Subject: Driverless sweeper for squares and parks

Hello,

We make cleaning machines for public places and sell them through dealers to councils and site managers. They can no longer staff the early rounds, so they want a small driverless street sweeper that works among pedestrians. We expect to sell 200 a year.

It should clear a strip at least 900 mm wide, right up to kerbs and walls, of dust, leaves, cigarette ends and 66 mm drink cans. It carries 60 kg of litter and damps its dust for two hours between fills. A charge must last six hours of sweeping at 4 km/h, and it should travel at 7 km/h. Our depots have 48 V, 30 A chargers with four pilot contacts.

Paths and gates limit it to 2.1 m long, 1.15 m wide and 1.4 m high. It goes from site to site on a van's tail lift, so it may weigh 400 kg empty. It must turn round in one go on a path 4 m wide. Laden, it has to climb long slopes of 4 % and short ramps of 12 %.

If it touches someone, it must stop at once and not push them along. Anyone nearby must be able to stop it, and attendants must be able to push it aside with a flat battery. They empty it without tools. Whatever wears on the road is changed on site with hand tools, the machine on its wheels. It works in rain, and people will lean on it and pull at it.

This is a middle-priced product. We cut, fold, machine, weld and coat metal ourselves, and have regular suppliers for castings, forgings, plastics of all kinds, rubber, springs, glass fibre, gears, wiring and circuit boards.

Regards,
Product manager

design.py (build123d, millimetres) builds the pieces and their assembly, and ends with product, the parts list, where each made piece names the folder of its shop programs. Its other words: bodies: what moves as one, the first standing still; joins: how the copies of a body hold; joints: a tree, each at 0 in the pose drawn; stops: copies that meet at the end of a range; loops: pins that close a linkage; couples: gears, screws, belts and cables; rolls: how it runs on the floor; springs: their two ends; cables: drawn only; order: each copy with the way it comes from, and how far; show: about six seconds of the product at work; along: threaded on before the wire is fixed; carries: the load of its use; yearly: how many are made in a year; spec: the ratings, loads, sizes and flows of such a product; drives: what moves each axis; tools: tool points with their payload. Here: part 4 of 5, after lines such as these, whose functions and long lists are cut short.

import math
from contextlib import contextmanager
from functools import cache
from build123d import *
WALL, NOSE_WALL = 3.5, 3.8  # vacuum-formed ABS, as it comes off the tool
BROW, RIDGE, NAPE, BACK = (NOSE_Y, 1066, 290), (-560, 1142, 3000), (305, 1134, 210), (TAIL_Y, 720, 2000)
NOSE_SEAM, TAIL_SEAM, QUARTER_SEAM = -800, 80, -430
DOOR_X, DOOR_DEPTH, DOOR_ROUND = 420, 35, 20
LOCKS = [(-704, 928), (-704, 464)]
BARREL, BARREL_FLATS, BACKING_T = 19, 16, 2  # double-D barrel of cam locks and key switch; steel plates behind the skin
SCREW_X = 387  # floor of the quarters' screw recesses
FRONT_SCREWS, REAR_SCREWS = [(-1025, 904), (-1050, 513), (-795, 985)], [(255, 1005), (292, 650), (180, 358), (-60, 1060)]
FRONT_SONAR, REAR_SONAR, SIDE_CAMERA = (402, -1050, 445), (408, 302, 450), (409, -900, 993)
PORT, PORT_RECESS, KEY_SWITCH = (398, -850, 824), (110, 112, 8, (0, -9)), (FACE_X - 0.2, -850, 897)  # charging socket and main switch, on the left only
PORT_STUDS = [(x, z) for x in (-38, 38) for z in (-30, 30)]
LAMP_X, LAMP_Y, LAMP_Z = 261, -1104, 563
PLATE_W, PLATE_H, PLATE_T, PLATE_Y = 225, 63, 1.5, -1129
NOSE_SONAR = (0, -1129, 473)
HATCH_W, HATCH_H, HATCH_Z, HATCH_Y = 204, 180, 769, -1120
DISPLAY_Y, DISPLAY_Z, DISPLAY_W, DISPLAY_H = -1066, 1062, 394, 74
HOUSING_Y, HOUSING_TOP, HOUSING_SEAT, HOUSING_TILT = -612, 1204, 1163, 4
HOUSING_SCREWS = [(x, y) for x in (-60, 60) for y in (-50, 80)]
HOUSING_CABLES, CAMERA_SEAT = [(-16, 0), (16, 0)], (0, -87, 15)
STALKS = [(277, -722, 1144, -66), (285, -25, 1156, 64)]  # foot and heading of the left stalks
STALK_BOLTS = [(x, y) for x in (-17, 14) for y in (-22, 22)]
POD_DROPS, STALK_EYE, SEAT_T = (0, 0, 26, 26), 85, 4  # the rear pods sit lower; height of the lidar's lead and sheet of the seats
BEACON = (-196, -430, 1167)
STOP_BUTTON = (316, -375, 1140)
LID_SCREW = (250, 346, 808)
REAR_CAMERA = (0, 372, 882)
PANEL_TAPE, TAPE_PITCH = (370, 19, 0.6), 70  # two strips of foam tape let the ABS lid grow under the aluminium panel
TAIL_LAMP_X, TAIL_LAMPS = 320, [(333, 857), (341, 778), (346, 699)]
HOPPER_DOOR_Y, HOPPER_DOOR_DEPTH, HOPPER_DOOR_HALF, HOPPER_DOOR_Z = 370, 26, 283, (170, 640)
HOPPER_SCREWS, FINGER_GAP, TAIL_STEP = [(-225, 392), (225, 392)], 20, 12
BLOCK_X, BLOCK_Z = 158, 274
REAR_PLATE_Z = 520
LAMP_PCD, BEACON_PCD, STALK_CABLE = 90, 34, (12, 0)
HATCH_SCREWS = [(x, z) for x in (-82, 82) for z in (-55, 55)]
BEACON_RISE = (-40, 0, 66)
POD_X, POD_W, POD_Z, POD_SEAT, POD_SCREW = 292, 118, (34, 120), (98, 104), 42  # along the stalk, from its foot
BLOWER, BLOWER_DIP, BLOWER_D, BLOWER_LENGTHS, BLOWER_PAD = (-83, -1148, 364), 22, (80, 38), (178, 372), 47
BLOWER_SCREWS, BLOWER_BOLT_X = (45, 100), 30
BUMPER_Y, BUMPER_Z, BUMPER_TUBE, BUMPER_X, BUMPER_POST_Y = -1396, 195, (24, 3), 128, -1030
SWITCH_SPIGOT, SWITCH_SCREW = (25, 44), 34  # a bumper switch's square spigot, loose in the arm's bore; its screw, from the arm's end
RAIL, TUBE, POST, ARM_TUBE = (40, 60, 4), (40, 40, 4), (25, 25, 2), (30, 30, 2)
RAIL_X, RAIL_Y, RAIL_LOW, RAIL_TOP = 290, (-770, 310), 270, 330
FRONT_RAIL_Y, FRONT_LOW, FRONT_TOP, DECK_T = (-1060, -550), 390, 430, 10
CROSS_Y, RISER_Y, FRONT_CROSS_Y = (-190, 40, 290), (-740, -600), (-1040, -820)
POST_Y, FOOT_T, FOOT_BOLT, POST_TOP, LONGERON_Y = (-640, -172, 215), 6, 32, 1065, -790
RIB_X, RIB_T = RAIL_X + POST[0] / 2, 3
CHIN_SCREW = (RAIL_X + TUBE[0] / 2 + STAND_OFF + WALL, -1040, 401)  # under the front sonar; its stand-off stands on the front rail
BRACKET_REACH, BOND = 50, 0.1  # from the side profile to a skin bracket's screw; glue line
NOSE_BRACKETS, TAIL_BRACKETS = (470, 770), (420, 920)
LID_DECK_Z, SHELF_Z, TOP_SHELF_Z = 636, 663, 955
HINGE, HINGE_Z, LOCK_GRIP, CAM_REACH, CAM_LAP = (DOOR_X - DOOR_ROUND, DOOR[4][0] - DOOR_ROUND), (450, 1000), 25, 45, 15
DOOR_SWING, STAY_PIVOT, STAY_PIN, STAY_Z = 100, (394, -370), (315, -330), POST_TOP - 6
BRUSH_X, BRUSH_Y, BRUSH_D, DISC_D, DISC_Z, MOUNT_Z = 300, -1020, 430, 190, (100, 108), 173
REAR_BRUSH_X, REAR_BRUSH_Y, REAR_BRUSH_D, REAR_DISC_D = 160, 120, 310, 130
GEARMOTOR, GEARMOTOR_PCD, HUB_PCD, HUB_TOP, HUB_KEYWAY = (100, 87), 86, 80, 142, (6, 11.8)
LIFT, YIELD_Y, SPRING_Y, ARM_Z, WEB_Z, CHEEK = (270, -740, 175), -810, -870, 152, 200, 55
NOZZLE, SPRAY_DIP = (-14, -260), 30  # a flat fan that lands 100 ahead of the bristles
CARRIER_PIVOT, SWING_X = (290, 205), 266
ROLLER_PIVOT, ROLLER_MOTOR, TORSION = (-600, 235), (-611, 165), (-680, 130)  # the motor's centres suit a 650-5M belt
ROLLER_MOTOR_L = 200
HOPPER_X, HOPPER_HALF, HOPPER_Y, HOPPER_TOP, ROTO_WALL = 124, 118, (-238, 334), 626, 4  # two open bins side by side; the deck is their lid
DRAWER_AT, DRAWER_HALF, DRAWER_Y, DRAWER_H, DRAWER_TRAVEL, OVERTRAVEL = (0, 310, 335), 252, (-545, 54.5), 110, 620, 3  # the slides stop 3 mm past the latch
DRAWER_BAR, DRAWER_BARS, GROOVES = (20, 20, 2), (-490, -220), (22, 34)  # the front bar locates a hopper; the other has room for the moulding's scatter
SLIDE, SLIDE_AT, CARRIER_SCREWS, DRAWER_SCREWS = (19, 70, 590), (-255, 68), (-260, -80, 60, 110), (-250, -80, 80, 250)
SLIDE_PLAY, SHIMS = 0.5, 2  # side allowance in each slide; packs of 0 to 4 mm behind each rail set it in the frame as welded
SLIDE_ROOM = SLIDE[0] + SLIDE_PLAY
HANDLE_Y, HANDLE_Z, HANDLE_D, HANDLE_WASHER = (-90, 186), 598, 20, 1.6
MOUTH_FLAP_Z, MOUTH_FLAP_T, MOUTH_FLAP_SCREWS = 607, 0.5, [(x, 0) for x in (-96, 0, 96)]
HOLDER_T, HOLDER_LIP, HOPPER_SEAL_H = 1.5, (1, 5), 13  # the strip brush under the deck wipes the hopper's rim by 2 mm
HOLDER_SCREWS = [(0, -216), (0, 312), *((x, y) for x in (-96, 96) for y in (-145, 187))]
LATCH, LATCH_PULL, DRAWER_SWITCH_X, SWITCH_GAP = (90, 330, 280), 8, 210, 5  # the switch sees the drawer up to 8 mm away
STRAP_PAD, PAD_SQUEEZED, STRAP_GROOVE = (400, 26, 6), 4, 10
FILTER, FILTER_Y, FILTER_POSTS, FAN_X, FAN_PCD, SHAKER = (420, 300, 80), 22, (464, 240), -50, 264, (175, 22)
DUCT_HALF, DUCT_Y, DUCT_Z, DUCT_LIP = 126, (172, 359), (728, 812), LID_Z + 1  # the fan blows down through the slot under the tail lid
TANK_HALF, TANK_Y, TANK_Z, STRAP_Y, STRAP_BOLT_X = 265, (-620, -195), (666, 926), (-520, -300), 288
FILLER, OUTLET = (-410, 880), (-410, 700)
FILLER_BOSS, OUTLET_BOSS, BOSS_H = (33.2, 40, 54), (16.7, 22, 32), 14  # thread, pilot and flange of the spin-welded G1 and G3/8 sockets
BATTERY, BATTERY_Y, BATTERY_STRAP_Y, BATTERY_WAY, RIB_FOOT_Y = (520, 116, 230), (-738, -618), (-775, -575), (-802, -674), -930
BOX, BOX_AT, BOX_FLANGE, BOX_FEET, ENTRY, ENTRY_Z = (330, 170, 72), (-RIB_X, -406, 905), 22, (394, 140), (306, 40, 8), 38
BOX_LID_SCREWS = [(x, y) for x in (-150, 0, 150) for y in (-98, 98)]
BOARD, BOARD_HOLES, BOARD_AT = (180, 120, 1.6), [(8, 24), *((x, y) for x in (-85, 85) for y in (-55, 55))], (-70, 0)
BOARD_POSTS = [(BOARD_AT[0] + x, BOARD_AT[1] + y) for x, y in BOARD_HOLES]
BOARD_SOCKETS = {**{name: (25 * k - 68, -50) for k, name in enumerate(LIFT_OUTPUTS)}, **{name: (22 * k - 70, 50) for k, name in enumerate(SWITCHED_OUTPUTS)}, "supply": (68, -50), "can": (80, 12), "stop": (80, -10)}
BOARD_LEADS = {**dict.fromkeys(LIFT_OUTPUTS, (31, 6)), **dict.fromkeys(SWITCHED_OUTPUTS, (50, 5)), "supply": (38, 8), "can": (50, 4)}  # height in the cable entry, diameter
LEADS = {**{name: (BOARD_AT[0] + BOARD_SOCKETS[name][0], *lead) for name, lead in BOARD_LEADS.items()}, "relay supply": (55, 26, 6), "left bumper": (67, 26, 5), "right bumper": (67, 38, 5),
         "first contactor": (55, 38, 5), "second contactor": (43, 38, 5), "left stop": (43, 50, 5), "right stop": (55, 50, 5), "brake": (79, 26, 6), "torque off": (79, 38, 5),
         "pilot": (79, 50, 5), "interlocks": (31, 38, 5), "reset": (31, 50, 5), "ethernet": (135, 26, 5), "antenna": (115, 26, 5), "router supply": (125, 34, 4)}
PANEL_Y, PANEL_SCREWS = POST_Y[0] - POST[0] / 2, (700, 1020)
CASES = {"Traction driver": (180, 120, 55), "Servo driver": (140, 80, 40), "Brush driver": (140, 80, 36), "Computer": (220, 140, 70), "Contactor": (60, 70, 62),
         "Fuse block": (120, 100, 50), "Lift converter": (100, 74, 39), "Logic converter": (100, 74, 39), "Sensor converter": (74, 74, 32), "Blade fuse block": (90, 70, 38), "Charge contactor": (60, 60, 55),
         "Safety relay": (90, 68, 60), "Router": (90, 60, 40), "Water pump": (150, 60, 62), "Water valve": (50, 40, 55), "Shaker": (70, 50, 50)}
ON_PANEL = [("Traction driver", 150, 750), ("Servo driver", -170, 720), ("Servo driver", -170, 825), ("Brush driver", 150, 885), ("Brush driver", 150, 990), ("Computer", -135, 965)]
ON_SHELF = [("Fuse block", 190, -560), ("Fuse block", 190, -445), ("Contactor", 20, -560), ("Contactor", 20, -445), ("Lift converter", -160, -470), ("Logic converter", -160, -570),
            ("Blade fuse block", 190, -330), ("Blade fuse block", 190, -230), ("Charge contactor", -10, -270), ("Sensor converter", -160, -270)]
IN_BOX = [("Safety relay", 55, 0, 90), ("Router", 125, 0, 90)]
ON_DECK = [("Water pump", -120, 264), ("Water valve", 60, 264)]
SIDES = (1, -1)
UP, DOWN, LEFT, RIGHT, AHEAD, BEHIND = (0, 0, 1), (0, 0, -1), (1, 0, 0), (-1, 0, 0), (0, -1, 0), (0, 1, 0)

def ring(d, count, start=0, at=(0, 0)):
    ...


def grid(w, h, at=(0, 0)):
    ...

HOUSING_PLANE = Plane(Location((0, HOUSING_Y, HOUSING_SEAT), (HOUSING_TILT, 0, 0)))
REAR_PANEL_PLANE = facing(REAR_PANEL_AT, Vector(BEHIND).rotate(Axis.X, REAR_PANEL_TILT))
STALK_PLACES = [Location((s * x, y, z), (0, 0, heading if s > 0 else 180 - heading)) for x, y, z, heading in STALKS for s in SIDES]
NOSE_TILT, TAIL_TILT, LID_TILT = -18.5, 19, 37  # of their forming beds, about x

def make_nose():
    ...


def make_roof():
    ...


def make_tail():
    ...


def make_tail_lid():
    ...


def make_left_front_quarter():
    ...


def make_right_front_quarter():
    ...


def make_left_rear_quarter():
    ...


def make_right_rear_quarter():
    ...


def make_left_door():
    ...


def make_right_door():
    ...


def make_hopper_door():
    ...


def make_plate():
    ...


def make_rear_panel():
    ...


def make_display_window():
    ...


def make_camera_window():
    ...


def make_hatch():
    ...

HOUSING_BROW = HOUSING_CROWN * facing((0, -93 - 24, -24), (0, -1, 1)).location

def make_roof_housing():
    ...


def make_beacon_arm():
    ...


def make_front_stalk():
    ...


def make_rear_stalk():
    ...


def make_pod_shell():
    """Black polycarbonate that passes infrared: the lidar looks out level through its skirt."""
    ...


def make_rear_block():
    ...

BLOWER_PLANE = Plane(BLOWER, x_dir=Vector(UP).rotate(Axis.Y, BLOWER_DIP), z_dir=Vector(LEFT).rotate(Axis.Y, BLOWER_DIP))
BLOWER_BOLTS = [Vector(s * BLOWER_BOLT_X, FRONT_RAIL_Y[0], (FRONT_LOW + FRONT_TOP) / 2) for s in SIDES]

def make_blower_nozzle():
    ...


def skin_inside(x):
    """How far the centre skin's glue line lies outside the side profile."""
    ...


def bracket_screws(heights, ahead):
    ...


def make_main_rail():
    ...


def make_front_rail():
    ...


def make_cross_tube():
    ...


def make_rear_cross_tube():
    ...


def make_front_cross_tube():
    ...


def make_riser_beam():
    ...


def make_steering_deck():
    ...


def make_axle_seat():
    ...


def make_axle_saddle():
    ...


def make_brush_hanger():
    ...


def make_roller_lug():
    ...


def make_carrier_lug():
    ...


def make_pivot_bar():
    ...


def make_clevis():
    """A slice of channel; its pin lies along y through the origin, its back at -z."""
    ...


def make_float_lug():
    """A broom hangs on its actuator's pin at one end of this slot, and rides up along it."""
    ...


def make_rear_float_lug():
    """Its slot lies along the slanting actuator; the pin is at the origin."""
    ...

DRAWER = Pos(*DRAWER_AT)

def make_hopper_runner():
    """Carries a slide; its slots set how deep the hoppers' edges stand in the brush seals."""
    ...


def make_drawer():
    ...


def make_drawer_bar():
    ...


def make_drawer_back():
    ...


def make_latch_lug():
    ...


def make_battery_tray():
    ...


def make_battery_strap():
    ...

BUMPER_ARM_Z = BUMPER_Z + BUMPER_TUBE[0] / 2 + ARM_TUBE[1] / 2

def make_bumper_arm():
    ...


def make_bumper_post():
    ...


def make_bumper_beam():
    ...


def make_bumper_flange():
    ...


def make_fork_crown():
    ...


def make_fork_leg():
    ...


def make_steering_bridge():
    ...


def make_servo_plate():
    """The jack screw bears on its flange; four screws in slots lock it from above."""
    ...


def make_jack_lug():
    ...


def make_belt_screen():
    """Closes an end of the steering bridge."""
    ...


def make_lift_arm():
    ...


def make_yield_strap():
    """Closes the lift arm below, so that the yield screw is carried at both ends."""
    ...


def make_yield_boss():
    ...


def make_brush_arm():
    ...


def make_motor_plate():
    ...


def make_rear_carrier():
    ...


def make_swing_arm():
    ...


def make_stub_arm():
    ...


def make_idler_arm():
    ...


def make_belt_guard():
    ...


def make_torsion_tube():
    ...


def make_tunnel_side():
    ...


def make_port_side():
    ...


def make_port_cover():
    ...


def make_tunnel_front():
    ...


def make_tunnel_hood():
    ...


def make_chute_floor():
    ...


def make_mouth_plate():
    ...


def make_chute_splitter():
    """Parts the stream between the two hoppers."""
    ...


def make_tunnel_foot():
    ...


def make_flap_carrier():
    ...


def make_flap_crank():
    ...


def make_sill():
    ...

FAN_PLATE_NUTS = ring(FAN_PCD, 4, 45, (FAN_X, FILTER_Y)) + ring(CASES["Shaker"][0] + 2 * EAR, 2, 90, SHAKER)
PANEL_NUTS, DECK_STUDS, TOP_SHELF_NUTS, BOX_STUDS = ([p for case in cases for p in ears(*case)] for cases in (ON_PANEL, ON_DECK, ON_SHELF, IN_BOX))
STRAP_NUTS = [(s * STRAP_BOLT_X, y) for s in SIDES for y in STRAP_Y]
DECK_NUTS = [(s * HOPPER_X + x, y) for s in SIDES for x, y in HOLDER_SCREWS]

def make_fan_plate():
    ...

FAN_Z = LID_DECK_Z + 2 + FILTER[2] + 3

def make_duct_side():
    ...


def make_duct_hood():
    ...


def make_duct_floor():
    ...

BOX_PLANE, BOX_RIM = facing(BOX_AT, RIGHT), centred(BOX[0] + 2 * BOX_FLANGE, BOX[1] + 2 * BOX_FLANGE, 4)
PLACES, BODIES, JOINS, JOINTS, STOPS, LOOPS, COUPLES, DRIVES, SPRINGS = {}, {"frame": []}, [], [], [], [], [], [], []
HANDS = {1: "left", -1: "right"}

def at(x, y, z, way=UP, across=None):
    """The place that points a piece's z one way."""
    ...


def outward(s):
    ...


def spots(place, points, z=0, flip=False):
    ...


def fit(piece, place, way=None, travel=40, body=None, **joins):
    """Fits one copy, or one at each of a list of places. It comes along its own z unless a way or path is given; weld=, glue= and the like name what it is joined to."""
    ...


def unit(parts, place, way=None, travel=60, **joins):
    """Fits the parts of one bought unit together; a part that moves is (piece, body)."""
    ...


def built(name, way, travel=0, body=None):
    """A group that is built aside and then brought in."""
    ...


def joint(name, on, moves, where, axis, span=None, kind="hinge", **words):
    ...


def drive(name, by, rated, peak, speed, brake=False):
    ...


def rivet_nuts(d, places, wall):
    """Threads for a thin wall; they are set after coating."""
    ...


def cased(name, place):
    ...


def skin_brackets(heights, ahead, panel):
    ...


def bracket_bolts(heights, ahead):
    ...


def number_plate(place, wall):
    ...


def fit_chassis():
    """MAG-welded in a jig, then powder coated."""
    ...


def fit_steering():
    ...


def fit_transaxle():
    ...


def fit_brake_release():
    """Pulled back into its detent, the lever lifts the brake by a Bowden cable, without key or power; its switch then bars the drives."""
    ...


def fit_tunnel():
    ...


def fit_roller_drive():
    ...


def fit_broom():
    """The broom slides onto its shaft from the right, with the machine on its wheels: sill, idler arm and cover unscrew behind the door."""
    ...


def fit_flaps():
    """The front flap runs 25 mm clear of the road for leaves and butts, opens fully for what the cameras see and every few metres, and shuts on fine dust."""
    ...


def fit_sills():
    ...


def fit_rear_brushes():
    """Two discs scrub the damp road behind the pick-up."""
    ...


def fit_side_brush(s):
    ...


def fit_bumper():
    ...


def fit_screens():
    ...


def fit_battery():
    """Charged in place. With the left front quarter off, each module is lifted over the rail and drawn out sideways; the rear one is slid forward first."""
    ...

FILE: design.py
def weld_upper_frame():
    half, posts = POST[0] / 2, {}
    feet = dict(zip(POST_Y, (FRONT_TOP, RAIL_TOP, RAIL_TOP)))
    tiers = [(SHELF_Z - half, POST_Y), (TOP_SHELF_Z - half, POST_Y[:2]), (POST_TOP - half, POST_Y[2:])]
    rungs, tops, nuts = {}, {}, []
    for s in SIDES:
        if s > 0:
            tops[s] = fit("Longeron", at(RAIL_X, LONGERON_Y, POST_TOP + half, BEHIND))
        for y, z in feet.items():
            posts[s, y] = fit("Front post" if y == POST_Y[0] else "Post", Pos(s * RAIL_X, y, z + FOOT_T), outward(s), weld=tops.get(s) or [r for (v, _), r in rungs.items() if v == y])
            fit("Post foot", Pos(s * RAIL_X, y, z), DOWN, weld=posts[s, y])
        if s > 0:
            rungs = {(y, z): fit("Rung", at(half - RAIL_X, y, z, LEFT), RIGHT, weld=posts[s, y]) for z, ys in tiers for y in ys}
            shelf = fit("Tank shelf", Pos(0, 0, SHELF_Z), RIGHT, 620, weld=[rungs[y, tiers[0][0]] for y in POST_Y[:2]])
            nuts.append((6, spots(Pos(), STRAP_NUTS, TANK_Z[0]), shelf))
    tops[-1] = fit("Longeron", at(-RAIL_X, LONGERON_Y, POST_TOP + half, BEHIND), UP, weld=[posts[-1, y] for y in POST_Y])
    fit("Rung", [at(half - RAIL_X, y, POST_TOP + half, LEFT) for y in (LONGERON_Y + half, STALKS[1][1] + 70)], UP, weld=tops.values())
    deck = fit("Hopper deck", Pos(0, 0, LID_DECK_Z), DOWN, weld=[rungs[y, tiers[0][0]] for y in POST_Y[1:]])
    nuts.append((5, spots(Pos(), DECK_NUTS, LID_DECK_Z, True), deck))
    fit("Stand-off", spots(Pos(0, FILTER_Y, LID_DECK_Z + 2), grid(*FILTER_POSTS)), weld=deck)
    shelf = fit("Top shelf", Pos(0, 0, TOP_SHELF_Z), weld=[rungs[y, tiers[1][0]] for y in POST_Y[:2]])
    nuts.append((5, spots(Pos(), TOP_SHELF_NUTS, TOP_SHELF_Z + 2), shelf))
    for s in SIDES:
        for name, y, screws, brackets in (("Front rib", POST_Y[0], FRONT_SCREWS, bracket_screws(NOSE_BRACKETS, True)), ("Rear rib", POST_Y[2], REAR_SCREWS, bracket_screws(TAIL_BRACKETS, False))):
            rib = fit(name, Pos(s * (RIB_X + RIB_T / 2), 0, 0), outward(s), weld=[posts[s, y], tops[s]])
            fit("Stand-off", [at(s * (RIB_X + RIB_T), *p, outward(s)) for p in screws], weld=rib)
            nuts.append((6, [at(s * (RIB_X + RIB_T), *p, outward(s)) for p in brackets], rib))
            if name == "Front rib":
                fit("Post foot", Pos(s * RAIL_X, RIB_FOOT_Y, FRONT_TOP), DOWN, weld=rib)
        fit("Hopper runner", DRAWER * Pos(s * (DRAWER_HALF + SLIDE_ROOM + SHIMS + 2), *SLIDE_AT), outward(-s), weld=[posts[s, y] for y in POST_Y[1:]])
        fit("Stay plate", Location((s * STAY_PIN[0], STAY_PIN[1], POST_TOP - 3), (0, 90 - 90 * s, 0)), DOWN, weld=tops[s])
        fit("Button bracket", Location((s * STOP_BUTTON[0], *STOP_BUTTON[1:]), (0, 0, 90 - 90 * s)), weld=tops[s])
        fit("Hinge lug", [Location((s * HINGE[0], HINGE[1], z - 1.5), (0, 90 - 90 * s, 0)) for z in HINGE_Z], outward(s), weld=posts[s, POST_Y[1]])
        fit("Lock keeper", [Location((0, 0, z), (0, 90 - 90 * s, 0)) for _, z in LOCKS], BEHIND, weld=posts[s, POST_Y[0]])
        tab = fit("Lid tab", Location((0, 0, LID_SCREW[2]), (0, 90 - 90 * s, 0)), BEHIND, weld=posts[s, POST_Y[2]])
        nuts += [(6, at(s * LID_SCREW[0], LID_SCREW[1] - WALL, LID_SCREW[2], BEHIND), tab), (5, [at(s * RAIL_X, PANEL_Y, z, AHEAD) for z in PANEL_SCREWS], posts[s, POST_Y[0]])]
    for place in spots(BOX_PLANE.location, ring(BOX_FEET[1], 2, 90)):
        nuts.append((5, spots(place, ring(BOX_FEET[0], 2)), fit("Box rail", place, weld=[posts[-1, y] for y in POST_Y[:2]])))
    seats = [fit("Front stalk seat" if p.position.Y < QUARTER_SEAM else "Rear stalk seat", p, weld=tops[1 if p.position.X > 0 else -1]) for p in STALK_PLACES]
    for place, seat in zip(STALK_PLACES, seats):
        rivet_nuts(6, spots(place, STALK_BOLTS, -WALL), seat)
        fit("Cable bush 18", spots(place, [STALK_CABLE], -WALL - SEAT_T, True), [(0, 0, -20), tuple(Plane(place).y_dir * 60)], press=seat)
    for row in nuts:
        rivet_nuts(*row)
    fit("Clinch stud", spots(Pos(), DECK_STUDS, LID_DECK_Z), DOWN, press=deck)  # flush and airtight over the hopper
    return [Pos(s * RAIL_X, y + k * FOOT_BOLT, z + FOOT_T) for s in SIDES for y, z in (*feet.items(), (RIB_FOOT_Y, FRONT_TOP)) for k in SIDES]


def fit_air_and_water():
    for place in (Pos(s * HOPPER_X, 0, LID_DECK_Z) for s in SIDES):
        unit(["Seal holder", "Hopper seal"], place, DOWN)
        fit("Button screw M5x12", spots(place, HOLDER_SCREWS, -HOLDER_T, True))
    fit("Filter", Pos(0, FILTER_Y, LID_DECK_Z + 2), [(0, 0, 90), (560, 0, 0)])
    for name, x, y in ON_DECK:
        fit("Nut M5", cased(name, Pos(x, y, LID_DECK_Z + 2)))
    with built("fan plate", [(0, 0, 110), (0, 520, 0)]):
        plate = fit("Fan plate", Pos(0, 0, FAN_Z - 3))
        cheeks = fit("Duct side", [Pos(s * (DUCT_HALF + 1), 0, 0) for s in SIDES], weld=plate)
        fit("Duct hood", Pos(), travel=100, weld=[*cheeks, fit("Duct floor", Pos(), travel=100, weld=cheeks)])
        rivet_nuts(5, spots(Pos(), FAN_PLATE_NUTS, FAN_Z), plate)
        place = Pos(FAN_X, FILTER_Y, FAN_Z)
        fan = unit(["Suction fan", ("Impeller", "impeller")], place, [(0, -20, 0), (0, 0, 100)])
        fit("Screw M5x12", spots(place, ring(FAN_PCD, 4, 45), 3))
        fit("Screw M5x12", cased("Shaker", Location((*SHAKER, FAN_Z), (0, 0, 90))))
    fit("Star knob", spots(Pos(0, FILTER_Y, FAN_Z), grid(*FILTER_POSTS)))
    joint("fan", "frame", "impeller", (FAN_X, FILTER_Y, FAN_Z + 106), UP)
    drive("fan", fan, 0.8, 1.6, 21600)
    with built("tank", LEFT, 650):
        tank = fit("Water tank", Pos())
        fit("Filler boss", at(TANK_HALF, *FILLER, LEFT), weld=tank)  # spin-welded
        fit("Outlet boss", at(-TANK_HALF, *OUTLET, RIGHT), weld=tank)
        fit("Filler neck", at(TANK_HALF + BOSS_H, *FILLER, LEFT, BEHIND))
        fit("Strainer", at(-TANK_HALF - BOSS_H, *OUTLET, RIGHT), travel=70)
        for y in STRAP_Y:
            foam = fit("Strap pad", at(0, y, TANK_Z[1] - STRAP_GROOVE + PAD_SQUEEZED, DOWN), UP)
            fit("Tank strap", Pos(0, y, TANK_Z[0]), travel=280, glue=foam)
    fit("Screw M6x16", spots(Pos(), STRAP_NUTS, TANK_Z[0] + 2))


def fit_electronics():
    with built("drive panel", [(0, -20, 0), (0, 0, 8), (0, -250, 0), (0, 0, 450)]):
        rivet_nuts(5, [at(x, PANEL_Y - 4, z, AHEAD) for x, z in PANEL_NUTS], fit("Drive panel", Pos(0, PANEL_Y, 0)))
        for name, x, z in ON_PANEL:
            fit("Screw M5x12", cased(name, at(x, PANEL_Y - 4, z, AHEAD)))
    fit("Screw M5x16", [at(s * RAIL_X, PANEL_Y - 4, z, AHEAD) for s in SIDES for z in PANEL_SCREWS])
    for name, x, y in ON_SHELF:  # sealed units; the fuses lie just inside the left door
        fit("Screw M5x12", cased(name, Pos(x, y, TOP_SHELF_Z + 2)))


def fit_control_box():
    """Welded all round and gasketed, with its cables below; its lid faces the right door."""
    place = BOX_PLANE.location
    with built("control box", RIGHT, 150):
        base = fit("Electronics box", place)
        for s in SIDES:
            fit("Box end", place * Rot(0, 0, 90 - 90 * s), (0, -s, 0), weld=base)
        fit("Clinch nut", spots(place, BOX_LID_SCREWS, BOX[2] - 2, True), travel=10, press=base)
        fit("Clinch stud", spots(place, BOX_STUDS), LEFT, press=base)
        fit("Board stand-off", spots(place, BOARD_POSTS), LEFT, press=base)
        fit("Body controller", place * Pos(*BOARD_AT, 8), travel=90)
        fit("Screw M3x6", spots(place, BOARD_POSTS, 8 + BOARD[2]))
        fit("Grommet", place * at(0, -BOX[1] / 2, ENTRY_Z, AHEAD), travel=15, snap=base)
        for name, x, y, turn in IN_BOX:
            fit("Nut M5", cased(name, place * Pos(x, y, 2) * Rot(0, 0, turn)))
    fit("Screw M5x12", spots(place, grid(*BOX_FEET), 2), travel=100)
    fit("Box gasket", place * Pos(0, 0, BOX[2]))
    fit("Box lid", place * Pos(0, 0, BOX[2] + 1.6))
    fit("Screw M5x10", spots(place, BOX_LID_SCREWS, BOX[2] + 4.6))


def fit_roof():
    with built("roof", UP, 120):
        roof = fit("Roof", Pos())
        fit("Front seam strip", Pos(), DOWN, glue=roof)
        fit("Rear seam strip", Pos(), DOWN, glue=roof)
        fit("Cable bush 18", [Pos(x, HOUSING_Y + y, HOUSING_SEAT + 0.8) for x, y in HOUSING_CABLES], press=roof)
        fit("Roof camera", HOUSING_PLANE.location * Pos(*CAMERA_SEAT), glue=roof)
        fit("Satellite antenna", HOUSING_PLANE.location * Pos(0, 55, 0), glue=roof)
        housing = fit("Roof housing", HOUSING_PLANE.location, travel=60)
        fit("Camera window", HOUSING_PLANE.location * HOUSING_BROW, glue=housing)
        fit("Tapping screw 4.8x16", spots(HOUSING_PLANE.location, HOUSING_SCREWS, -WALL, True))
        arm = fit("Beacon arm", Pos(*BEACON))
        fit("Tapping screw 4.2x13", spots(Pos(*BEACON), ring(BEACON_PCD, 2, 90), -WALL, True))
        fit("Beacon", Pos(*BEACON) * Pos(*BEACON_RISE), glue=arm)
    for s in SIDES:
        place = Pos(s * STOP_BUTTON[0], *STOP_BUTTON[1:])
        unit(["Stop button body", "Stop button head"], place)
        fit("Stop button nut", place * Pos(0, 0, -WALL - 3), [(0, 0, -20), (100 * s, 0, 0)])
        fit("Stop button contacts", place, [(0, 0, -10), (100 * s, 0, 0)])
    for k, (place, drop) in enumerate(zip(STALK_PLACES, POD_DROPS), 1):
        pod = place * Pos(POD_X, 0, -drop)
        fit("Roof spacer", spots(place, STALK_BOLTS, -WALL))
        with built(f"pod {k}", UP, 60):
            stalk = fit("Rear stalk" if drop else "Front stalk", place)
            fit("Lidar", pod * at(0, 0, POD_SEAT[0], DOWN))
            fit("Screw M4x12", spots(pod, ring(48, 2), POD_SEAT[1]))
            fit("Pod shell", pod, travel=100)
            fit("Tapping screw 4.2x16", spots(pod, ring(2 * POD_SCREW, 2, 90), POD_SEAT[0], True))
        fit("Button screw M6x30", spots(place, STALK_BOLTS, 11))


def fit_nose():
    fit("Blower bracket", BLOWER_PLANE.location, AHEAD)
    fit("Screw M8x20", [at(p.X, p.Y - 3, p.Z, AHEAD) for p in BLOWER_BOLTS])
    with built("nose", AHEAD, 350):
        nose = fit("Nose", Rot(NOSE_TILT, 0, 0))
        skin_brackets(NOSE_BRACKETS, True, nose)
        for s in SIDES:
            place = at(s * LAMP_X, LAMP_Y, LAMP_Z, AHEAD)
            unit(["Headlamp", "Headlamp ring", "Headlamp lens"], place)
            fit("Screw M4x12", spots(place, ring(LAMP_PCD, 2, 90), -NOSE_WALL, True))
        fit("Hatch", Pos(), AHEAD)
        fit("Tapping screw 4.2x13", spots(at(0, HATCH_Y, HATCH_Z, AHEAD), HATCH_SCREWS, -NOSE_WALL, True))
        number_plate(at(0, PLATE_Y, LAMP_Z, AHEAD), NOSE_WALL)
        fit("Sonar", at(*NOSE_SONAR, AHEAD, UP), glue=nose)
        fit("Display window", at(0, DISPLAY_Y - 2 * BOND, DISPLAY_Z - 2, AHEAD), glue=nose)
        fit("Display", at(0, DISPLAY_Y + NOSE_WALL + BOND, DISPLAY_Z, BEHIND), glue=nose)
    bracket_bolts(NOSE_BRACKETS, True)
    with built("blower", AHEAD, 150):
        duct, _ = unit(["Blower fan", "Blower grille"], BLOWER_PLANE.location)
        fit("Blower nozzle", BLOWER_PLANE.offset(BLOWER_LENGTHS[0]).location, glue=duct)
    fit("Screw M5x10", [BLOWER_PLANE.location * at(BLOWER_PAD + 3, 0, z, LEFT) for z in BLOWER_SCREWS])


def fit_tail():
    with built("tail", BEHIND, 350):
        tail = fit("Tail", Rot(TAIL_TILT, 0, 0))
        skin_brackets(TAIL_BRACKETS, False, tail)
        for name, (y, z) in zip(("Indicator lamp", "Brake lamp", "Reversing lamp"), TAIL_LAMPS):
            fit(name, [at(s * TAIL_LAMP_X, y, z, BEHIND) for s in SIDES], glue=tail)
    bracket_bolts(TAIL_BRACKETS, False)
    fall = (RIDGE[1] - NAPE[1]) / (NAPE[0] - RIDGE[0])
    with built("tail lid", (0, 1, -fall), 300):
        lid = fit("Tail lid", Rot(LID_TILT, 0, 0))
        fit("Rear camera", at(*REAR_CAMERA, BEHIND), glue=lid)
        tapes = fit("Panel tape", spots(REAR_PANEL_PLANE.location, [(0, s * TAPE_PITCH / 2) for s in SIDES]), glue=lid)
        fit("Rear panel", REAR_PANEL_PLANE.offset(PANEL_TAPE[2]).location, glue=tapes)
        fit("Lid tongue", at(0, TAIL_SEAM + 5, NAPE[1] + fall * (NAPE[0] - TAIL_SEAM - 5) + skin_inside(0), (0, fall, 1)), DOWN, glue=lid)  # hooks under the roof
    fit("Spacer sleeve", [at(s * LID_SCREW[0], LID_SCREW[1] - WALL, LID_SCREW[2], BEHIND) for s in SIDES])
    fit("Flange screw M6x16", [at(s * LID_SCREW[0], *LID_SCREW[1:], BEHIND) for s in SIDES])


def fit_charging_port(quarter):
    socket, key = at(*PORT, LEFT), at(*KEY_SWITCH, LEFT)
    fit("Charging socket", socket, travel=60)
    fit("Socket plate", socket * Pos(0, 0, -WALL), RIGHT, 50)
    fit("Nut M4", spots(socket, PORT_STUDS, -WALL - BACKING_T, True), travel=15)
    fit("Lock plate", key * Location((0, 0, -WALL), (0, 0, 90)), RIGHT, glue=quarter)
    fit("Key switch", key)
    fit("Key switch nut", key * Pos(0, 0, -WALL - BACKING_T), RIGHT)


def fit_flank(s):
    hand, out = HANDS[s], outward(s)
    door, stay = f"{hand} door", f"{hand} stay"
    pivot, pin = (Vector(s * x, y, STAY_Z) for x, y in (STAY_PIVOT, STAY_PIN))
    ends = [fit("Door stay", at(*pivot, UP, pin - pivot) * Pos(0, 0, -3.6), [(0, 0, -15), (0, -40, 0), (420 * s, 0, 0)], body=stay), fit("Hinge pin", at(*pin, DOWN), travel=20)]
    with built(door, [(0, -8, 0), (120 * s, 0, 0)], body=door):
        panel = fit(f"{hand.title()} door", Pos())
        fit("Door leaf", [Location((s * HINGE[0], HINGE[1], z + 4), (0, 90 - 90 * s, 0)) for z in HINGE_Z], outward(-s), glue=panel)
        fit("Stay lug", Location(pivot, (0, 0, 90 - 90 * s)), outward(-s), glue=panel)
        locks = {f"{hand} {which} lock": at(s * DOOR_X, y, z, out, BEHIND) for which, (y, z) in zip(("upper", "lower"), LOCKS)}
        for lock, place in locks.items():
            fit("Lock plate", place * Pos(0, 0, -WALL), outward(-s), glue=panel)
            unit(["Lock barrel", ("Lock plug", lock)], place)
            fit("Lock nut", place * Pos(0, 0, -WALL - BACKING_T), outward(-s))
            joint(lock, door, lock, (place * Pos(0, 0, -12)).position, RIGHT, [0, 90])
    fit("Hinge pin", [Pos(s * HINGE[0], HINGE[1], z + 2.5) for z in HINGE_Z], [(0, 0, 16), (-25 * s, 0, 0), (0, 50, 0), (100 * s, 0, 0)])
    fit("Hinge pin", at(*pivot, DOWN), [(0, 0, -16), (-30 * s, 0, 0), (0, 280, 0), (130 * s, 0, 0)], body=door)
    for lock, place in locks.items():
        fit("Lock cam", place, [(-12 * s, 0, 0), (0, -110, 0), (120 * s, 0, 0)], body=lock)
    on = lambda p: at(s * p[0], *p[1:], out)
    for end, sonar, screws in (("front", FRONT_SONAR, FRONT_SCREWS), ("rear", REAR_SONAR, REAR_SCREWS)):
        with built(f"{hand} {end} quarter", out, 120):
            quarter = fit(f"{hand.title()} {end} quarter", Pos())
            fit("Sonar", on(sonar) * Pos(0, 0, 2 * BOND), glue=quarter)
            if (hand, end) == ("left", "front"):
                fit_charging_port(quarter)
        fit("Flange screw M6x12", [on((SCREW_X, *p)) for p in screws])
        if end == "front":
            fit("Flange screw M6x12", on(CHIN_SCREW) * Pos(0, 0, BOND))
            fit("Side camera", on(SIDE_CAMERA), glue=quarter)
    joint(door, "frame", door, (s * HINGE[0], HINGE[1], HINGE_Z[0] + 4), (0, 0, s), [0, DOOR_SWING], after=dict.fromkeys(locks, 90))
    joint(stay, door, stay, pivot - Vector(0, 0, 2), (0, 0, s), [-45, 45], after=dict.fromkeys(locks, 90))
    LOOPS.append({"between": [stay, "frame"], "at": pin - Vector(0, 0, 2), "axis": UP, "type": "slot", "along": (pin - pivot).normalized()})
    STOPS.append({"joint": door, "at": DOOR_SWING, "between": ends})


def fit_bin(s, tray):
    with built(f"{HANDS[s]} hopper", UP, 300):
        fit("Hopper", Pos(s * HOPPER_X, 0, 0), rests=tray)
        mouth = at(s * HOPPER_X, HOPPER_Y[0] + ROTO_WALL, MOUTH_FLAP_Z, BEHIND)
        fit("Mouth flap", mouth, [(0, 40, 0), (0, 0, 140)])
        fit("Mouth strip", mouth * Pos(0, 0, MOUTH_FLAP_T), [(0, 40, 0), (0, 0, 40)])
        fit("Button screw M4x16", spots(mouth, MOUTH_FLAP_SCREWS, -ROTO_WALL, True))
        fit("Nut M4", spots(mouth, MOUTH_FLAP_SCREWS, MOUTH_FLAP_T + 2), travel=15)
        for y in HANDLE_Y:
            fit("Handle", at(s * HOPPER_X, y, HANDLE_Z, LEFT), UP, 50)
            for k in SIDES:
                wall = at(s * HOPPER_X + k * HOPPER_HALF, y, HANDLE_Z, outward(k))
                fit("Hopper washer", wall * Pos(0, 0, -ROTO_WALL - HANDLE_WASHER), [(0, 30, 0), (-20 * k, 0, 0), (0, 0, 60)])
                fit("Hopper washer", wall)
                fit("Button screw M6x20", wall * Pos(0, 0, HANDLE_WASHER))


def fit_hopper():
    """The door is pulled by its side edges; the level drawer stops at the end of its slides, and each hopper is lifted out by its two bars. Pushed home, it latches by itself."""
    slides = [DRAWER * at(s * (DRAWER_HALF + SLIDE_ROOM), *SLIDE_AT, outward(-s), BEHIND) for s in SIDES]
    switch = at(DRAWER_SWITCH_X, CROSS_Y[2], RAIL_TOP - TUBE[1] / 2, BEHIND)
    fit("Drawer switch", switch * Pos(0, 0, HOPPER_DOOR_Y - WALL - 2 - SWITCH_GAP - CROSS_Y[2]), travel=110)
    fit("Drawer switch nut", switch * Pos(0, 0, TUBE[0] / 2), travel=60)
    fit("Drawer switch nut", spots(switch, [(0, 0)], -TUBE[0] / 2, True), travel=15)
    with built("drawer", BEHIND, 700, "drawer"):
        tray = fit("Drawer", DRAWER)
        fit("Drawer bar", [DRAWER * at(5 - DRAWER_HALF, y, 2 + DRAWER_BAR[1] / 2, LEFT) for y in DRAWER_BARS], UP, 120, weld=tray)
        back = fit("Drawer back", Pos(0, HOPPER_DOOR_Y - WALL, 0), BEHIND, weld=tray)
        fit("Latch tongue", Pos(*LATCH), DOWN, weld=[back, tray])
        door = fit("Hopper door", Pos(), BEHIND)
        number_plate(at(0, HOPPER_DOOR_Y + BOND, REAR_PLATE_Z, BEHIND), BOND + WALL + 2)
        fit("Rear block", [at(s * BLOCK_X, HOPPER_DOOR_Y + BOND, BLOCK_Z, BEHIND) for s in SIDES], glue=door)
        for piece, y, way in (("Spacer sleeve", -WALL, BEHIND), ("Flange screw M6x16", BOND, BEHIND), ("Nut M6", -WALL - 2, AHEAD)):
            fit(piece, [at(x, HOPPER_DOOR_Y + y, z, way) for x, z in HOPPER_SCREWS])
        for hand, place in zip(HANDS.values(), slides):
            unit([("Slide rail", "frame"), ("Slide middle", f"{hand} slide"), "Slide runner"], place, AHEAD, 650)
            fit("Button screw M6x10", spots(place, [(x, 0) for x in DRAWER_SCREWS], SLIDE_ROOM + 2))
        for s in SIDES:
            fit_bin(s, tray)
    for s, place in zip(SIDES, slides):
        seats = spots(place, [(x, 0) for x in CARRIER_SCREWS])
        fit("Shim pack", [at(*seat.position, outward(-s)) for seat in seats], UP, 70)
        fit("Screw M6x12", spots(place, [(x, 0) for x in CARRIER_SCREWS], -SHIMS - 4, True), travel=14)
    unit(["Plunger body", ("Plunger pin", "plunger")], at(*LATCH, DOWN))
    joint("hopper latch", "frame", "plunger", LATCH, DOWN, [0, LATCH_PULL], "slide")
    unlatched, stage = {"hopper latch": LATCH_PULL}, DRAWER_TRAVEL / 2
    joint("left slide", "frame", "left slide", slides[0].position, BEHIND, [-OVERTRAVEL, stage], "slide", after=unlatched)
    joint("right slide", "frame", "right slide", slides[1].position, BEHIND, [-OVERTRAVEL, stage], "slide", after={**unlatched, "left slide": stage})
    joint("hopper", "left slide", "drawer", slides[0].position, BEHIND, [0, stage], "slide", after={**unlatched, "left slide": stage, "right slide": stage})


fit_chassis()
fit_steering()
fit_tunnel()
fit_flaps()
fit_roller_drive()
fit_broom()
fit_sills()
fit_rear_brushes()
fit_transaxle()
fit_brake_release()
fit_bumper()
fit_side_brush(1)
fit_side_brush(-1)
fit_screens()
with built("upper frame", UP, 450):
    foot_bolts = weld_upper_frame()
    fit_air_and_water()
    fit_electronics()
    fit_control_box()
fit("Screw M8x20", foot_bolts, travel=100)
fit_battery()
fit_roof()
fit_nose()
fit_tail()
fit_hopper()
fit_flank(1)
fit_flank(-1)


def cable(d, finish, start, moves, *tail):
    """A cable tied along the frame. From start it runs to each new coordinate in turn, with bends of 3.4 d; tail is the free end, point by point."""
    points = [Vector(start)]
    for move in moves.split():
        points.append(Vector(*(float(move[1:]) if axis == move[0] else old for axis, old in zip("xyz", points[-1]))))
    ways = [(b - a).normalized() for a, b in zip(points, points[1:])]
    through = [(points[0], ways[0])]
    for corner, before, after in zip(points[1:], ways, ways[1:]):
        through += [(corner - before * 3.4 * d, before), (corner + after * 3.4 * d, after)]
    return {"d": d, "finish": finish, "through": [*(("frame", *mark) for mark in [*through, (points[-1], ways[-1])]), *tail]}


def from_box(lead, finish, moves, *tail):
    """A lead from the board, the safety relay or the router, down through its own hole in the control box's entry."""
    x, z, d = LEADS[lead]
    if lead not in BOARD_LEADS:
        return cable(d, finish, BOX_PLANE.from_local_coords((x, -CASES["Router"][0] / 2 - 3, z)), moves, *tail)
    plug = BOX_PLANE.from_local_coords((x, BOARD_AT[1] + BOARD_SOCKETS[lead][1], 8 + BOARD[2]))
    return cable(d, finish, plug, f"x{BOX_AT[0] - z} {moves}", *tail)


def marks(place, body, *local):
    """Points (x, y, z) and ways of a cable, from a copy's own coordinates."""
    plane = Plane(place)
    return [(body, plane.from_local_coords(p), (plane.from_local_coords(way) - plane.origin).normalized()) for p, way in local]


def up_stalk(k):
    """In under the seat from the middle of the roof, along the channel and into the lidar."""
    place, x, drop = STALK_PLACES[k], STALK_CABLE[0], POD_DROPS[k]
    climb, eye = (1, 0, 0.42 - drop / 212), STALK_EYE - drop
    s = -math.copysign(1, Plane(place).y_dir.X * place.position.X)
    return marks(place, "frame", ((x, 34 * s, -26), (0, -s, 0)), ((x, 17 * s, -26), (0, -s, 0)), ((x, 0, -9), UP), ((x, 0, -3), UP), ((x + 13, 0, 13), (1, 0, 0.25)),
                 ((110, 0, 38 - drop / 3), climb), ((180, 0, 68 - 2 * drop / 3), climb), ((238, 0, eye), LEFT), ((POD_X - 32, 0, eye), LEFT))


def to_actuator(k, name, flank=0, piece="Actuator", reach=30):
    """Into either flank of the gear case, or into its back."""
    return marks(PLACES[piece][k], f"{name} actuator", ((-reach, 22 * flank, 29), (0, -flank, 0)) if flank else ((-44, 0, 14), UP))


def to_side_motor(s):
    return (f"{HANDS[s]} brush arm", (s * BRUSH_X, BRUSH_Y + GEARMOTOR[0] / 2, MOUNT_Z + 55), AHEAD)


def to_blower(z):
    return marks(BLOWER_PLANE.location, "frame", ((0, -BLOWER_D[0] / 2, z), BEHIND))


def into_housing(k, z, y):
    """Up through a bush in the roof, then along it to the camera or the antenna."""
    x, way = HOUSING_CABLES[k][0], (0, math.copysign(1, y), 0)
    return marks(HOUSING_PLANE.location, "frame", ((x, 0, 0), UP), ((x, 17 * way[1], z), way), ((x, y, z), way))


def to_nozzle(s):
    arm, x, y, top = f"{HANDS[s]} brush arm", LIFT[0] + NOZZLE[0], YIELD_Y + NOZZLE[1], MOUNT_Z + GEARMOTOR[1] + 6
    return [(arm, (s * (BRUSH_X + 12), BRUSH_Y + 45, top), (-0.3 * s, -1, 0)), (arm, (s * (x + 18), y + 23, top), (-0.6 * s, -0.8, 0)), (arm, (s * x, y, MOUNT_Z + 64), DOWN)]


def to_rear_motor(s):
    return ("rear carrier", (s * REAR_BRUSH_X, REAR_BRUSH_Y + GEARMOTOR[0] / 2, MOUNT_Z + 45), AHEAD)


def to_bumper_switch(s):
    x, y = s * BUMPER_X, BUMPER_POST_Y - 45
    return [("frame", (x, y, BUMPER_ARM_Z + 13), DOWN), ("frame", (x, y - 17, BUMPER_ARM_Z - 4), AHEAD), ("frame", (x, BUMPER_Y - 10 + SWITCH_SPIGOT[1], BUMPER_ARM_Z - 4), AHEAD)]


PLUS, MINUS, POWER, SIGNAL, DATA, SAFETY, HOSE = "red rubber", "black rubber", "black rubber", "dark grey rubber", "black plastic", "yellow rubber", "dark grey plastic"
CABLES = [
    cable(5, POWER, (238, -255, 980), "x310 z1025 y-785 x-275 z980 x-238 y-731.5"),  # 12 V sensor fuses to computer, for cameras and sonars, 3 A
    cable(5, POWER, (238, -240, 980), "x265 z1020 y-640 x40 y-740 z1060 y-1044"),  # 12 V sensor fuses to display, 3 A
    cable(4, POWER, (238, -225, 980), "x260 z1080 y-665 z815 x15 z675 y-900 z540"),  # 12 V sensor fuses to steering encoder, 1 A
    cable(8, POWER, (-213, -570, 980), "x-275 z1045 y-330 x45 z980 x142"),  # 24 V converter to 24 V fuses, 2.5 mm2

    cable(6, POWER, (238, -350, 980), "x285 y-300 z1042 x330 y-775 x-185 z980 x-232 y-731.5"),  # 24 V fuses to computer, 7.5 A
    from_box("supply", POWER, "z780 x-280 y-340 z980 y-455 x-213"),  # body controller to 12 V converter
    from_box("beacon", SIGNAL, "z790 x-290 z1000 y-430 x-196 z1130", *marks(Pos(*BEACON), "frame", ((0, 0, 1), UP), (Vector(BEACON_RISE) - Vector(0, 0, 9), UP))),  # body controller to beacon
    from_box("can", DATA, "z760 y-690 x-310 z1025 y-750 x-235 y-731.5"),  # body controller to computer, CAN
    from_box("headlamps", SIGNAL, "z565 y-800 x-270 y-1074"),  # body controller to headlamps
    from_box("left lift", POWER, "z785 x-290 z685 y-622 z520 y-580 z442 x-335 y-800 x285 z515 x240 z470 y-850", *to_actuator(2, "left lift")),  # body controller to left lift, with its potentiometer
    from_box("left tail", SIGNAL, "z765 x-280 y-190 x320 z862 y315"),  # body controller to left tail lamps
    from_box("pump", POWER, "z670 x-305 y-190 x-220 y265 x-195"),  # body controller to pump
    from_box("rear lift", POWER, "z785 x-275 y-190 x-320 z480 y-280 z350 x-263 z265 y-225 x-222 y210 z310 y260 x-110", *to_actuator(1, "rear lift", 1)),  # body controller to rear lift, with its potentiometer
    from_box("right lift", POWER, "z775 y-680 x-240 y-800 z470 y-850", *to_actuator(3, "right lift")),  # body controller to right lift, with its potentiometer
    from_box("right tail", SIGNAL, "z790 x-290 z862 y-190 x-250 y-150 x-320 y315"),  # body controller to right tail lamps
    from_box("roller lift", POWER, "z785 x-275 z680 x-320 y-645 z345 x-65 y-690 x-90", *to_actuator(0, "roller lift", -1)),  # body controller to roller lift, with its potentiometer
    from_box("shaker", POWER, "z745 x-300 y-190 x175 y-13"),  # body controller to shaker
    from_box("valve", SIGNAL, "z710 x-300 y-190 x-215 y265 x60 z693"),  # body controller to valve
    cable(5, DATA, (310, 230, 245), "x285 y60 x230 z285 y-25 z230 y-50"),  # brake release lever to brake, Bowden cable
    cable(5, SIGNAL, (143, -1413, 226), "x162 z207"),  # bumper switch, left: on to the contact edge
    cable(5, SIGNAL, (-143, -1413, 226), "x-162 z207"),  # bumper switch, right: on to the contact edge
    cable(10, POWER, (-43, -285, 995), "x-90 y-580 z1065 x60 z995 x127"),  # charge contactor to main fuse block, 30 A
    cable(10, POWER, (358, -850, 825), "x270 y-675 z1070 y-390 x110 z995 y-285 x23"),  # charging socket to charge contactor, down ahead of the door stay's sweep
    cable(4, SIGNAL, (358, -835, 837), "x325 z965 y-615 x75 y-255 z1005 x23"),  # charging socket to charge contactor, pilot to its coil
    cable(5, DATA, (-35, -731.5, 965), "y-760 x-75 z1060 x0 y-1044"),  # computer to display
    cable(4, DATA, (-35, -731.5, 950), "y-750 x310 y-900 z995 x385"),  # computer to left camera
    cable(5, DATA, (-35, -731.5, 995), "y-795 z1115 y-750 x200", *up_stalk(0)),  # computer to left front lidar
    cable(5, DATA, (-35, -731.5, 980), "y-750 x100 z1085 x265 y5 x180 z1130 x200", *up_stalk(2)),  # computer to left rear lidar
    cable(4, SIGNAL, (-35, -731.5, 905), "y-800 z610 x310 z440 y-1050 x382"),  # computer to left sonars
    cable(4, SIGNAL, (-35, -731.5, 920), "y-810 z515 y-1030 z475 x0 y-1109"),  # computer to nose sonar
    cable(4, DATA, (-35, -731.5, 935), "y-750 x-5 y-685 x310 y-640 z515 y-611 x272"),  # computer to rear battery, CAN
    cable(4, DATA, (-35, -731.5, 1025), "y-755 x90 z990 y-697.5"),  # computer to rear brush driver, CAN
    cable(4, DATA, (-235, -731.5, 950), "y-760 x-320 z1015 y-190 z880 x0 y348"),  # computer to rear camera
    cable(4, DATA, (-235, -731.5, 935), "y-900 x-310 z995 x-385"),  # computer to right camera
    cable(5, DATA, (-235, -731.5, 995), "y-795 z1115 x-180 y-750 x-200", *up_stalk(1)),  # computer to right front lidar
    cable(5, DATA, (-235, -731.5, 965), "y-750 x-185 z1085 x-265 y5 x-180 z1130 x-200", *up_stalk(3)),  # computer to right rear lidar
    cable(4, SIGNAL, (-235, -731.5, 905), "y-1045 x-295 z445 x-382"),  # computer to right sonars
    cable(5, DATA, (-35, -731.5, 1010), "y-750 x-75 z1055 x-16 y-612 z1150", *into_housing(0, 24, -74)),  # computer to roof camera
    cable(4, DATA, (-235, -731.5, 920), "y-770 x-310 z1075 y-155 z830 x-50 y-28"),  # computer to suction fan, CAN
    cable(5, SAFETY, (215, 259.5, 310), "y230 z260 x310"),  # drawer switch: on to the switch of the brake release
    cable(6, POWER, (253, -480, 975), "x280 z795 y-620 z475 x330 z430 y-1075 x-60 z400", *to_blower(25)),  # drive fuse block to blower, 5 A
    cable(8, POWER, (253, -450, 995), "x345 y-725 z1100 x210 z1005 y-697.5"),  # drive fuse block to brush drivers, 20 A
    cable(6, POWER, (127, -450, 975), "x95 y-505 x315 z385 y-635 x-135 z290 x-110", *to_actuator(0, "flap", -1, "Flap actuator")),  # drive fuse block to flap actuator, 3 A
    cable(10, POWER, (127, -425, 995), "x60 z1065 y-745 x-110 z855 y-701.5"),  # drive fuse block to roller driver, 30 A
    cable(8, POWER, (127, -410, 995), "x80 z1055 y-730 z735 x-110 y-701.5"),  # drive fuse block to steering driver, 15 A
    cable(7, POWER, (127, -410, 975), "x55 y-150 x-50 z850 y-28"),  # drive fuse block to suction fan, 10 A
    cable(9, MINUS, (253, -465, 978), "x350 y-750 z780 x230 y-716.5"),  # drive fuse block to traction driver, minus
    cable(9, PLUS, (253, -480, 995), "x335 y-750 z795 x230 y-716.5"),  # drive fuse block to traction driver, plus, 60 A
    cable(9, PLUS, (-13, -560, 995), "x-50 y-445 x-13"),  # first contactor to second contactor
    cable(9, MINUS, (272, -729, 535), "x335 y-650 z725 y-580 z995 x253"),  # front battery to main fuse block, minus
    cable(9, PLUS, (272, -729, 555), "x335 y-665 z740 y-595 z995 x253"),  # front battery to main fuse block, plus, 80 A
    cable(4, DATA, (272, -729, 500), "x310 y-611 x272"),  # front battery to rear battery, CAN and key line
    cable(5, SIGNAL, (-260, -1074, 565), "y-1050 x250 y-1074"),  # headlamps: on to the left one
    cable(4, SIGNAL, (376, -850, 892), "x305 y-680 z515 y-729 x272"),  # key switch to front battery
    cable(6, POWER, (127, -540, 975), "x60 y-490 x-107"),  # main fuse block to 12 V converter, 10 A
    cable(6, POWER, (127, -595, 975), "x55 y-640 x-85 y-590 x-107"),  # main fuse block to 24 V converter, 10 A
    cable(9, MINUS, (127, -535, 995), "x90 y-470 x127"),  # main fuse block to drive fuse block, minus
    cable(9, PLUS, (127, -560, 995), "x53"),  # main fuse block to first contactor, 125 A
    cable(6, POWER, (127, -570, 975), "x60 z1030 x-50 y-270 z980 x-120"),  # main fuse block to sensor converter, 5 A
    cable(9, MINUS, (272, -611, 535), "x322 z720 y-545 z995 x253"),  # rear battery to main fuse block, minus
    cable(9, PLUS, (272, -611, 555), "x311 z720 y-545 z978 x253"),  # rear battery to main fuse block, plus, 80 A
    cable(7, POWER, (210, -697.5, 960), "y-735 z1035 x325 y-225 z230 x265 y-125 z280 y250 x235", to_rear_motor(1)),  # rear brush driver to left rear brush motor
    cable(7, POWER, (90, -697.5, 975), "y-725 x140 z1040 y-665 x-265 z395 y-255 z280 y250 x-235", to_rear_motor(-1)),  # rear brush driver to right rear brush motor
    cable(8, POWER, (90, -697.5, 960), "y-735 z900 y-697.5"),  # rear brush driver to side brush driver, 48 V and CAN
    cable(4, DATA, (-230, -701.5, 825), "y-720 x-265 y-690 z380 x-125 z280 y-645 x-110", *to_actuator(0, "flap", -1, "Flap actuator", 38)),  # roller driver to flap actuator, CAN
    cable(10, POWER, (-230, -701.5, 810), "y-745 x-320 y-670 z375 x10 z275", ("swing frame", (SWING_X - ROLLER_MOTOR_L, *ROLLER_MOTOR), LEFT)),  # roller driver to roller motor
    cable(4, DATA, (-230, -701.5, 795), "y-720 z735 y-701.5"),  # roller driver to steering driver, CAN
    from_box("router supply", POWER, "z795 x-295 z950 x235 y-210 x290 z980 x238"),  # router to 12 V sensor fuses, 2 A
    from_box("antenna", DATA, "z790 x-285 z1000 y-612 x16 z1150", *into_housing(1, 16, 26)),  # router to antenna
    from_box("ethernet", DATA, "z790 y-615 z955 y-750 x-290 z1010 x-235 y-731.5"),  # router to computer, Ethernet
    from_box("relay supply", POWER, "z770 x-280 y-330 z930 x280 z980 x238"),  # safety relay to 24 V fuses, 5 A
    cable(4, SAFETY, (-328.5, -449, 857), "z837 y-416 z895 x-312.1"),  # safety relay to body controller, coil of its relay
    from_box("brake", SAFETY, "z785 x-275 z680 y-240 x-330 z202 x230 y-158"),  # safety relay to brake, with the second channel of the encoder
    from_box("pilot", SAFETY, "z800 y-555 x-280 z940 x200 y-620 x320 z812 y-865 x358"),  # safety relay to charging socket, pilot
    from_box("interlocks", SAFETY, "z655 x315 y-225 z260 x255 y230 z310 x205 y259.5"),  # safety relay to drawer switch
    from_box("first contactor", SAFETY, "z760 x-280 z975 y-525 x-30 y-580 x-13"),  # safety relay to first contactor, coil and mirror contact
    from_box("reset", SAFETY, "z770 y-655 z960 y-615 x320 y-850 z902 x376"),  # safety relay to key switch, reset
    from_box("left bumper", SIGNAL, "z790 x-275 y-620 x-315 y-660 z365 y-770 x85 y-1075 x130 z300", *to_bumper_switch(1)),  # safety relay to left bumper switch
    from_box("left stop", SAFETY, "z780 y-615 z995 x316 z1105 y-394"),  # safety relay to left stop button
    from_box("right bumper", SIGNAL, "z655 x-280 z420 y-1075 x-90 z360 x-130 z300", *to_bumper_switch(-1)),  # safety relay to right bumper switch
    from_box("right stop", SAFETY, "z790 y-500 x-290 z965 x-250 z1105 x-316 y-394"),  # safety relay to right stop button
    from_box("second contactor", SAFETY, "z790 x-290 z975 y-335 x-30 y-425 x-13"),  # safety relay to second contactor, coil and mirror contact
    from_box("torque off", SAFETY, "z720 y-770 x70 y-716.5"),  # safety relay to traction driver, safe torque off and its call for the brake
    cable(9, PLUS, (53, -445, 995), "x127"),  # second contactor to drive fuse block
    cable(7, POWER, (-200, -270, 983), "x-235 y-215 x142"),  # sensor converter to 12 V sensor fuses, 1.5 mm2
    cable(7, POWER, (210, -697.5, 855), "y-1080 x325 z415 y-790 z370", to_side_motor(1)),  # side brush driver to left brush motor
    cable(7, POWER, (90, -697.5, 870), "y-745 x40 y-680 z765 x-325 z395 y-790 z370", to_side_motor(-1)),  # side brush driver to right brush motor
    cable(4, DATA, (90, -697.5, 855), "y-740 x120 z795 x70 y-716.5"),  # side brush driver to traction driver, CAN
    cable(4, SIGNAL, (382, -1050, 450), "x320 y-1020 z420 y-775 z320 x280 y330 x315 y300 z450 x388"),  # sonars, left: on to the rear one
    cable(4, SIGNAL, (-382, -1050, 440), "x-320 y-1010 z410 y-775 z320 x-280 y330 x-315 y300 z450 x-388"),  # sonars, right: on to the rear one
    cable(4, DATA, (-110, -701.5, 705), "y-1085 x-60 z400", *to_blower(34)),  # steering driver to blower, CAN
    cable(5, SIGNAL, (-110, -701.5, 690), "y-900 x0 z540"),  # steering driver to steering encoder, CAN
    cable(8, POWER, (-110, -701.5, 750), "y-740 x120 z690 y-870"),  # steering driver to steering servo
    cable(4, SIGNAL, (315, 315, 855), "y295 z780 y323"),  # tail lamps, left: on to the brake lamp
    cable(4, SIGNAL, (320, 323, 775), "y300 z705 y328"),  # tail lamps, left: on to the reversing lamp
    cable(4, SIGNAL, (-320, 315, 850), "y295 z785 y323"),  # tail lamps, right: on to the brake lamp
    cable(4, SIGNAL, (-315, 323, 780), "y300 z700 y328"),  # tail lamps, right: on to the reversing lamp
    cable(7, SIGNAL, (230, -716.5, 735), "y-745 x180 z685 y-665 x265 z395 y-255 z280 y-110 x205 z250"),  # traction driver to encoder
    cable(4, DATA, (70, -716.5, 780), "y-740 z810 x-110 y-701.5"),  # traction driver to roller driver, CAN
    cable(11, POWER, (230, -716.5, 720), "y-755 x320 y-635 z340 y-235 z248 x155 y-195", ("frame", (155, -138, 268), BEHIND)),  # traction driver to traction motor
    cable(8, HOSE, (-45, 265, 655), "x35"),  # water: pump to valve
    cable(8, HOSE, (-300, -410, 700), "x-340 y-150 x-280 z620 y195 z680 x-70 y234"),  # water: tank to pump
    cable(8, HOSE, (85, 265, 655), "x255 z715 y-190 x340 z430 y-775 z385", *to_nozzle(1)),  # water: valve to left nozzle
    cable(8, HOSE, (60, 284, 655), "y315 x-340 z430 y-775 z385", *to_nozzle(-1)),  # water: valve to right nozzle
]


def copies(name, piece):
    return [place * piece for place in PLACES[name]]


if __name__ == "__main__":
    assembly = Compound(children=[
        *copies("Nose", make_nose()),  # Nose
        *copies("Roof", make_roof()),  # Roof
        *copies("Tail", make_tail()),  # Tail
        *copies("Tail lid", make_tail_lid()),  # Tail lid
        *copies("Hopper door", make_hopper_door()),  # Hopper door
        *copies("Left front quarter", make_left_front_quarter()),  # Left front quarter
        *copies("Right front quarter", make_right_front_quarter()),  # Right front quarter
        *copies("Left rear quarter", make_left_rear_quarter()),  # Left rear quarter
        *copies("Right rear quarter", make_right_rear_quarter()),  # Right rear quarter
        *copies("Left door", make_left_door()),  # Left door
        *copies("Right door", make_right_door()),  # Right door
        *copies("Hatch", make_hatch()),  # Hatch
        *copies("Roof housing", make_roof_housing()),  # Roof housing
        *copies("Pod shell", make_pod_shell()),  # Pod shell
        *copies("Rear block", make_rear_block()),  # Rear block
        *copies("Blower nozzle", make_blower_nozzle()),  # Blower nozzle
        *copies("Belt guard", make_belt_guard()),  # Belt guard
        *copies("Beacon arm", make_beacon_arm()),  # Beacon arm
        *copies("Front stalk", make_front_stalk()),  # Front stalk
        *copies("Rear stalk", make_rear_stalk()),  # Rear stalk
        *copies("Plate", make_plate()),  # Plate
        *copies("Rear panel", make_rear_panel()),  # Rear panel
        *copies("Display window", make_display_window()),  # Display window
        *copies("Camera window", make_camera_window()),  # Camera window
        *copies("Main rail", make_main_rail()),  # Main rail
        *copies("Front rail", make_front_rail()),  # Front rail
        *copies("Cross tube", make_cross_tube()),  # Cross tube
        *copies("Rear cross tube", make_rear_cross_tube()),  # Rear cross tube
        *copies("Front cross tube", make_front_cross_tube()),  # Front cross tube
        *copies("Riser beam", make_riser_beam()),  # Riser beam
        *copies("Steering deck", make_steering_deck()),  # Steering deck
        *copies("Axle seat", make_axle_seat()),  # Axle seat
        *copies("Axle saddle", make_axle_saddle()),  # Axle saddle
        *copies("Brush hanger", make_brush_hanger()),  # Brush hanger
        *copies("Roller lug", make_roller_lug()),  # Roller lug
        *copies("Carrier lug", make_carrier_lug()),  # Carrier lug
        *copies("Pivot bar", make_pivot_bar()),  # Pivot bar
        *copies("Clevis", make_clevis()),  # Clevis
        *copies("Float lug", make_float_lug()),  # Float lug
        *copies("Rear float lug", make_rear_float_lug()),  # Rear float lug
        *copies("Hopper runner", make_hopper_runner()),  # Hopper runner
        *copies("Drawer", make_drawer()),  # Drawer
        *copies("Drawer bar", make_drawer_bar()),  # Drawer bar
        *copies("Drawer back", make_drawer_back()),  # Drawer back
        *copies("Latch lug", make_latch_lug()),  # Latch lug
        *copies("Battery tray", make_battery_tray()),  # Battery tray
        *copies("Battery strap", make_battery_strap()),  # Battery strap
        *copies("Sill", make_sill()),  # Sill
        *copies("Fork crown", make_fork_crown()),  # Fork crown
        *copies("Fork leg", make_fork_leg()),  # Fork leg
        *copies("Steering bridge", make_steering_bridge()),  # Steering bridge
        *copies("Servo plate", make_servo_plate()),  # Servo plate
        *copies("Jack lug", make_jack_lug()),  # Jack lug
        *copies("Belt screen", make_belt_screen()),  # Belt screen
        *copies("Bumper arm", make_bumper_arm()),  # Bumper arm
        *copies("Bumper post", make_bumper_post()),  # Bumper post
        *copies("Bumper beam", make_bumper_beam()),  # Bumper beam
        *copies("Bumper flange", make_bumper_flange()),  # Bumper flange
        *copies("Lift arm", make_lift_arm()),  # Lift arm
        *copies("Yield strap", make_yield_strap()),  # Yield strap
        *copies("Yield boss", make_yield_boss()),  # Yield boss
        *copies("Brush arm", make_brush_arm()),  # Brush arm
        *copies("Motor plate", make_motor_plate()),  # Motor plate
        *copies("Rear carrier", make_rear_carrier()),  # Rear carrier
        *copies("Swing arm", make_swing_arm()),  # Swing arm
        *copies("Stub arm", make_stub_arm()),  # Stub arm
        *copies("Idler arm", make_idler_arm()),  # Idler arm
        *copies("Torsion tube", make_torsion_tube()),  # Torsion tube
        *copies("Tunnel side", make_tunnel_side()),  # Tunnel side
        *copies("Port side", make_port_side()),  # Port side
        *copies("Port cover", make_port_cover()),  # Port cover
        *copies("Tunnel front", make_tunnel_front()),  # Tunnel front
        *copies("Tunnel hood", make_tunnel_hood()),  # Tunnel hood
        *copies("Chute floor", make_chute_floor()),  # Chute floor
        *copies("Chute splitter", make_chute_splitter()),  # Chute splitter
        *copies("Mouth plate", make_mouth_plate()),  # Mouth plate
        *copies("Tunnel foot", make_tunnel_foot()),  # Tunnel foot
        *copies("Flap carrier", make_flap_carrier()),  # Flap carrier
        *copies("Flap crank", make_flap_crank()),  # Flap crank
        *copies("Fan plate", make_fan_plate()),  # Fan plate
        *copies("Duct side", make_duct_side()),  # Duct side
        *copies("Duct hood", make_duct_hood()),  # Duct hood
        *copies("Duct floor", make_duct_floor()),  # Duct floor
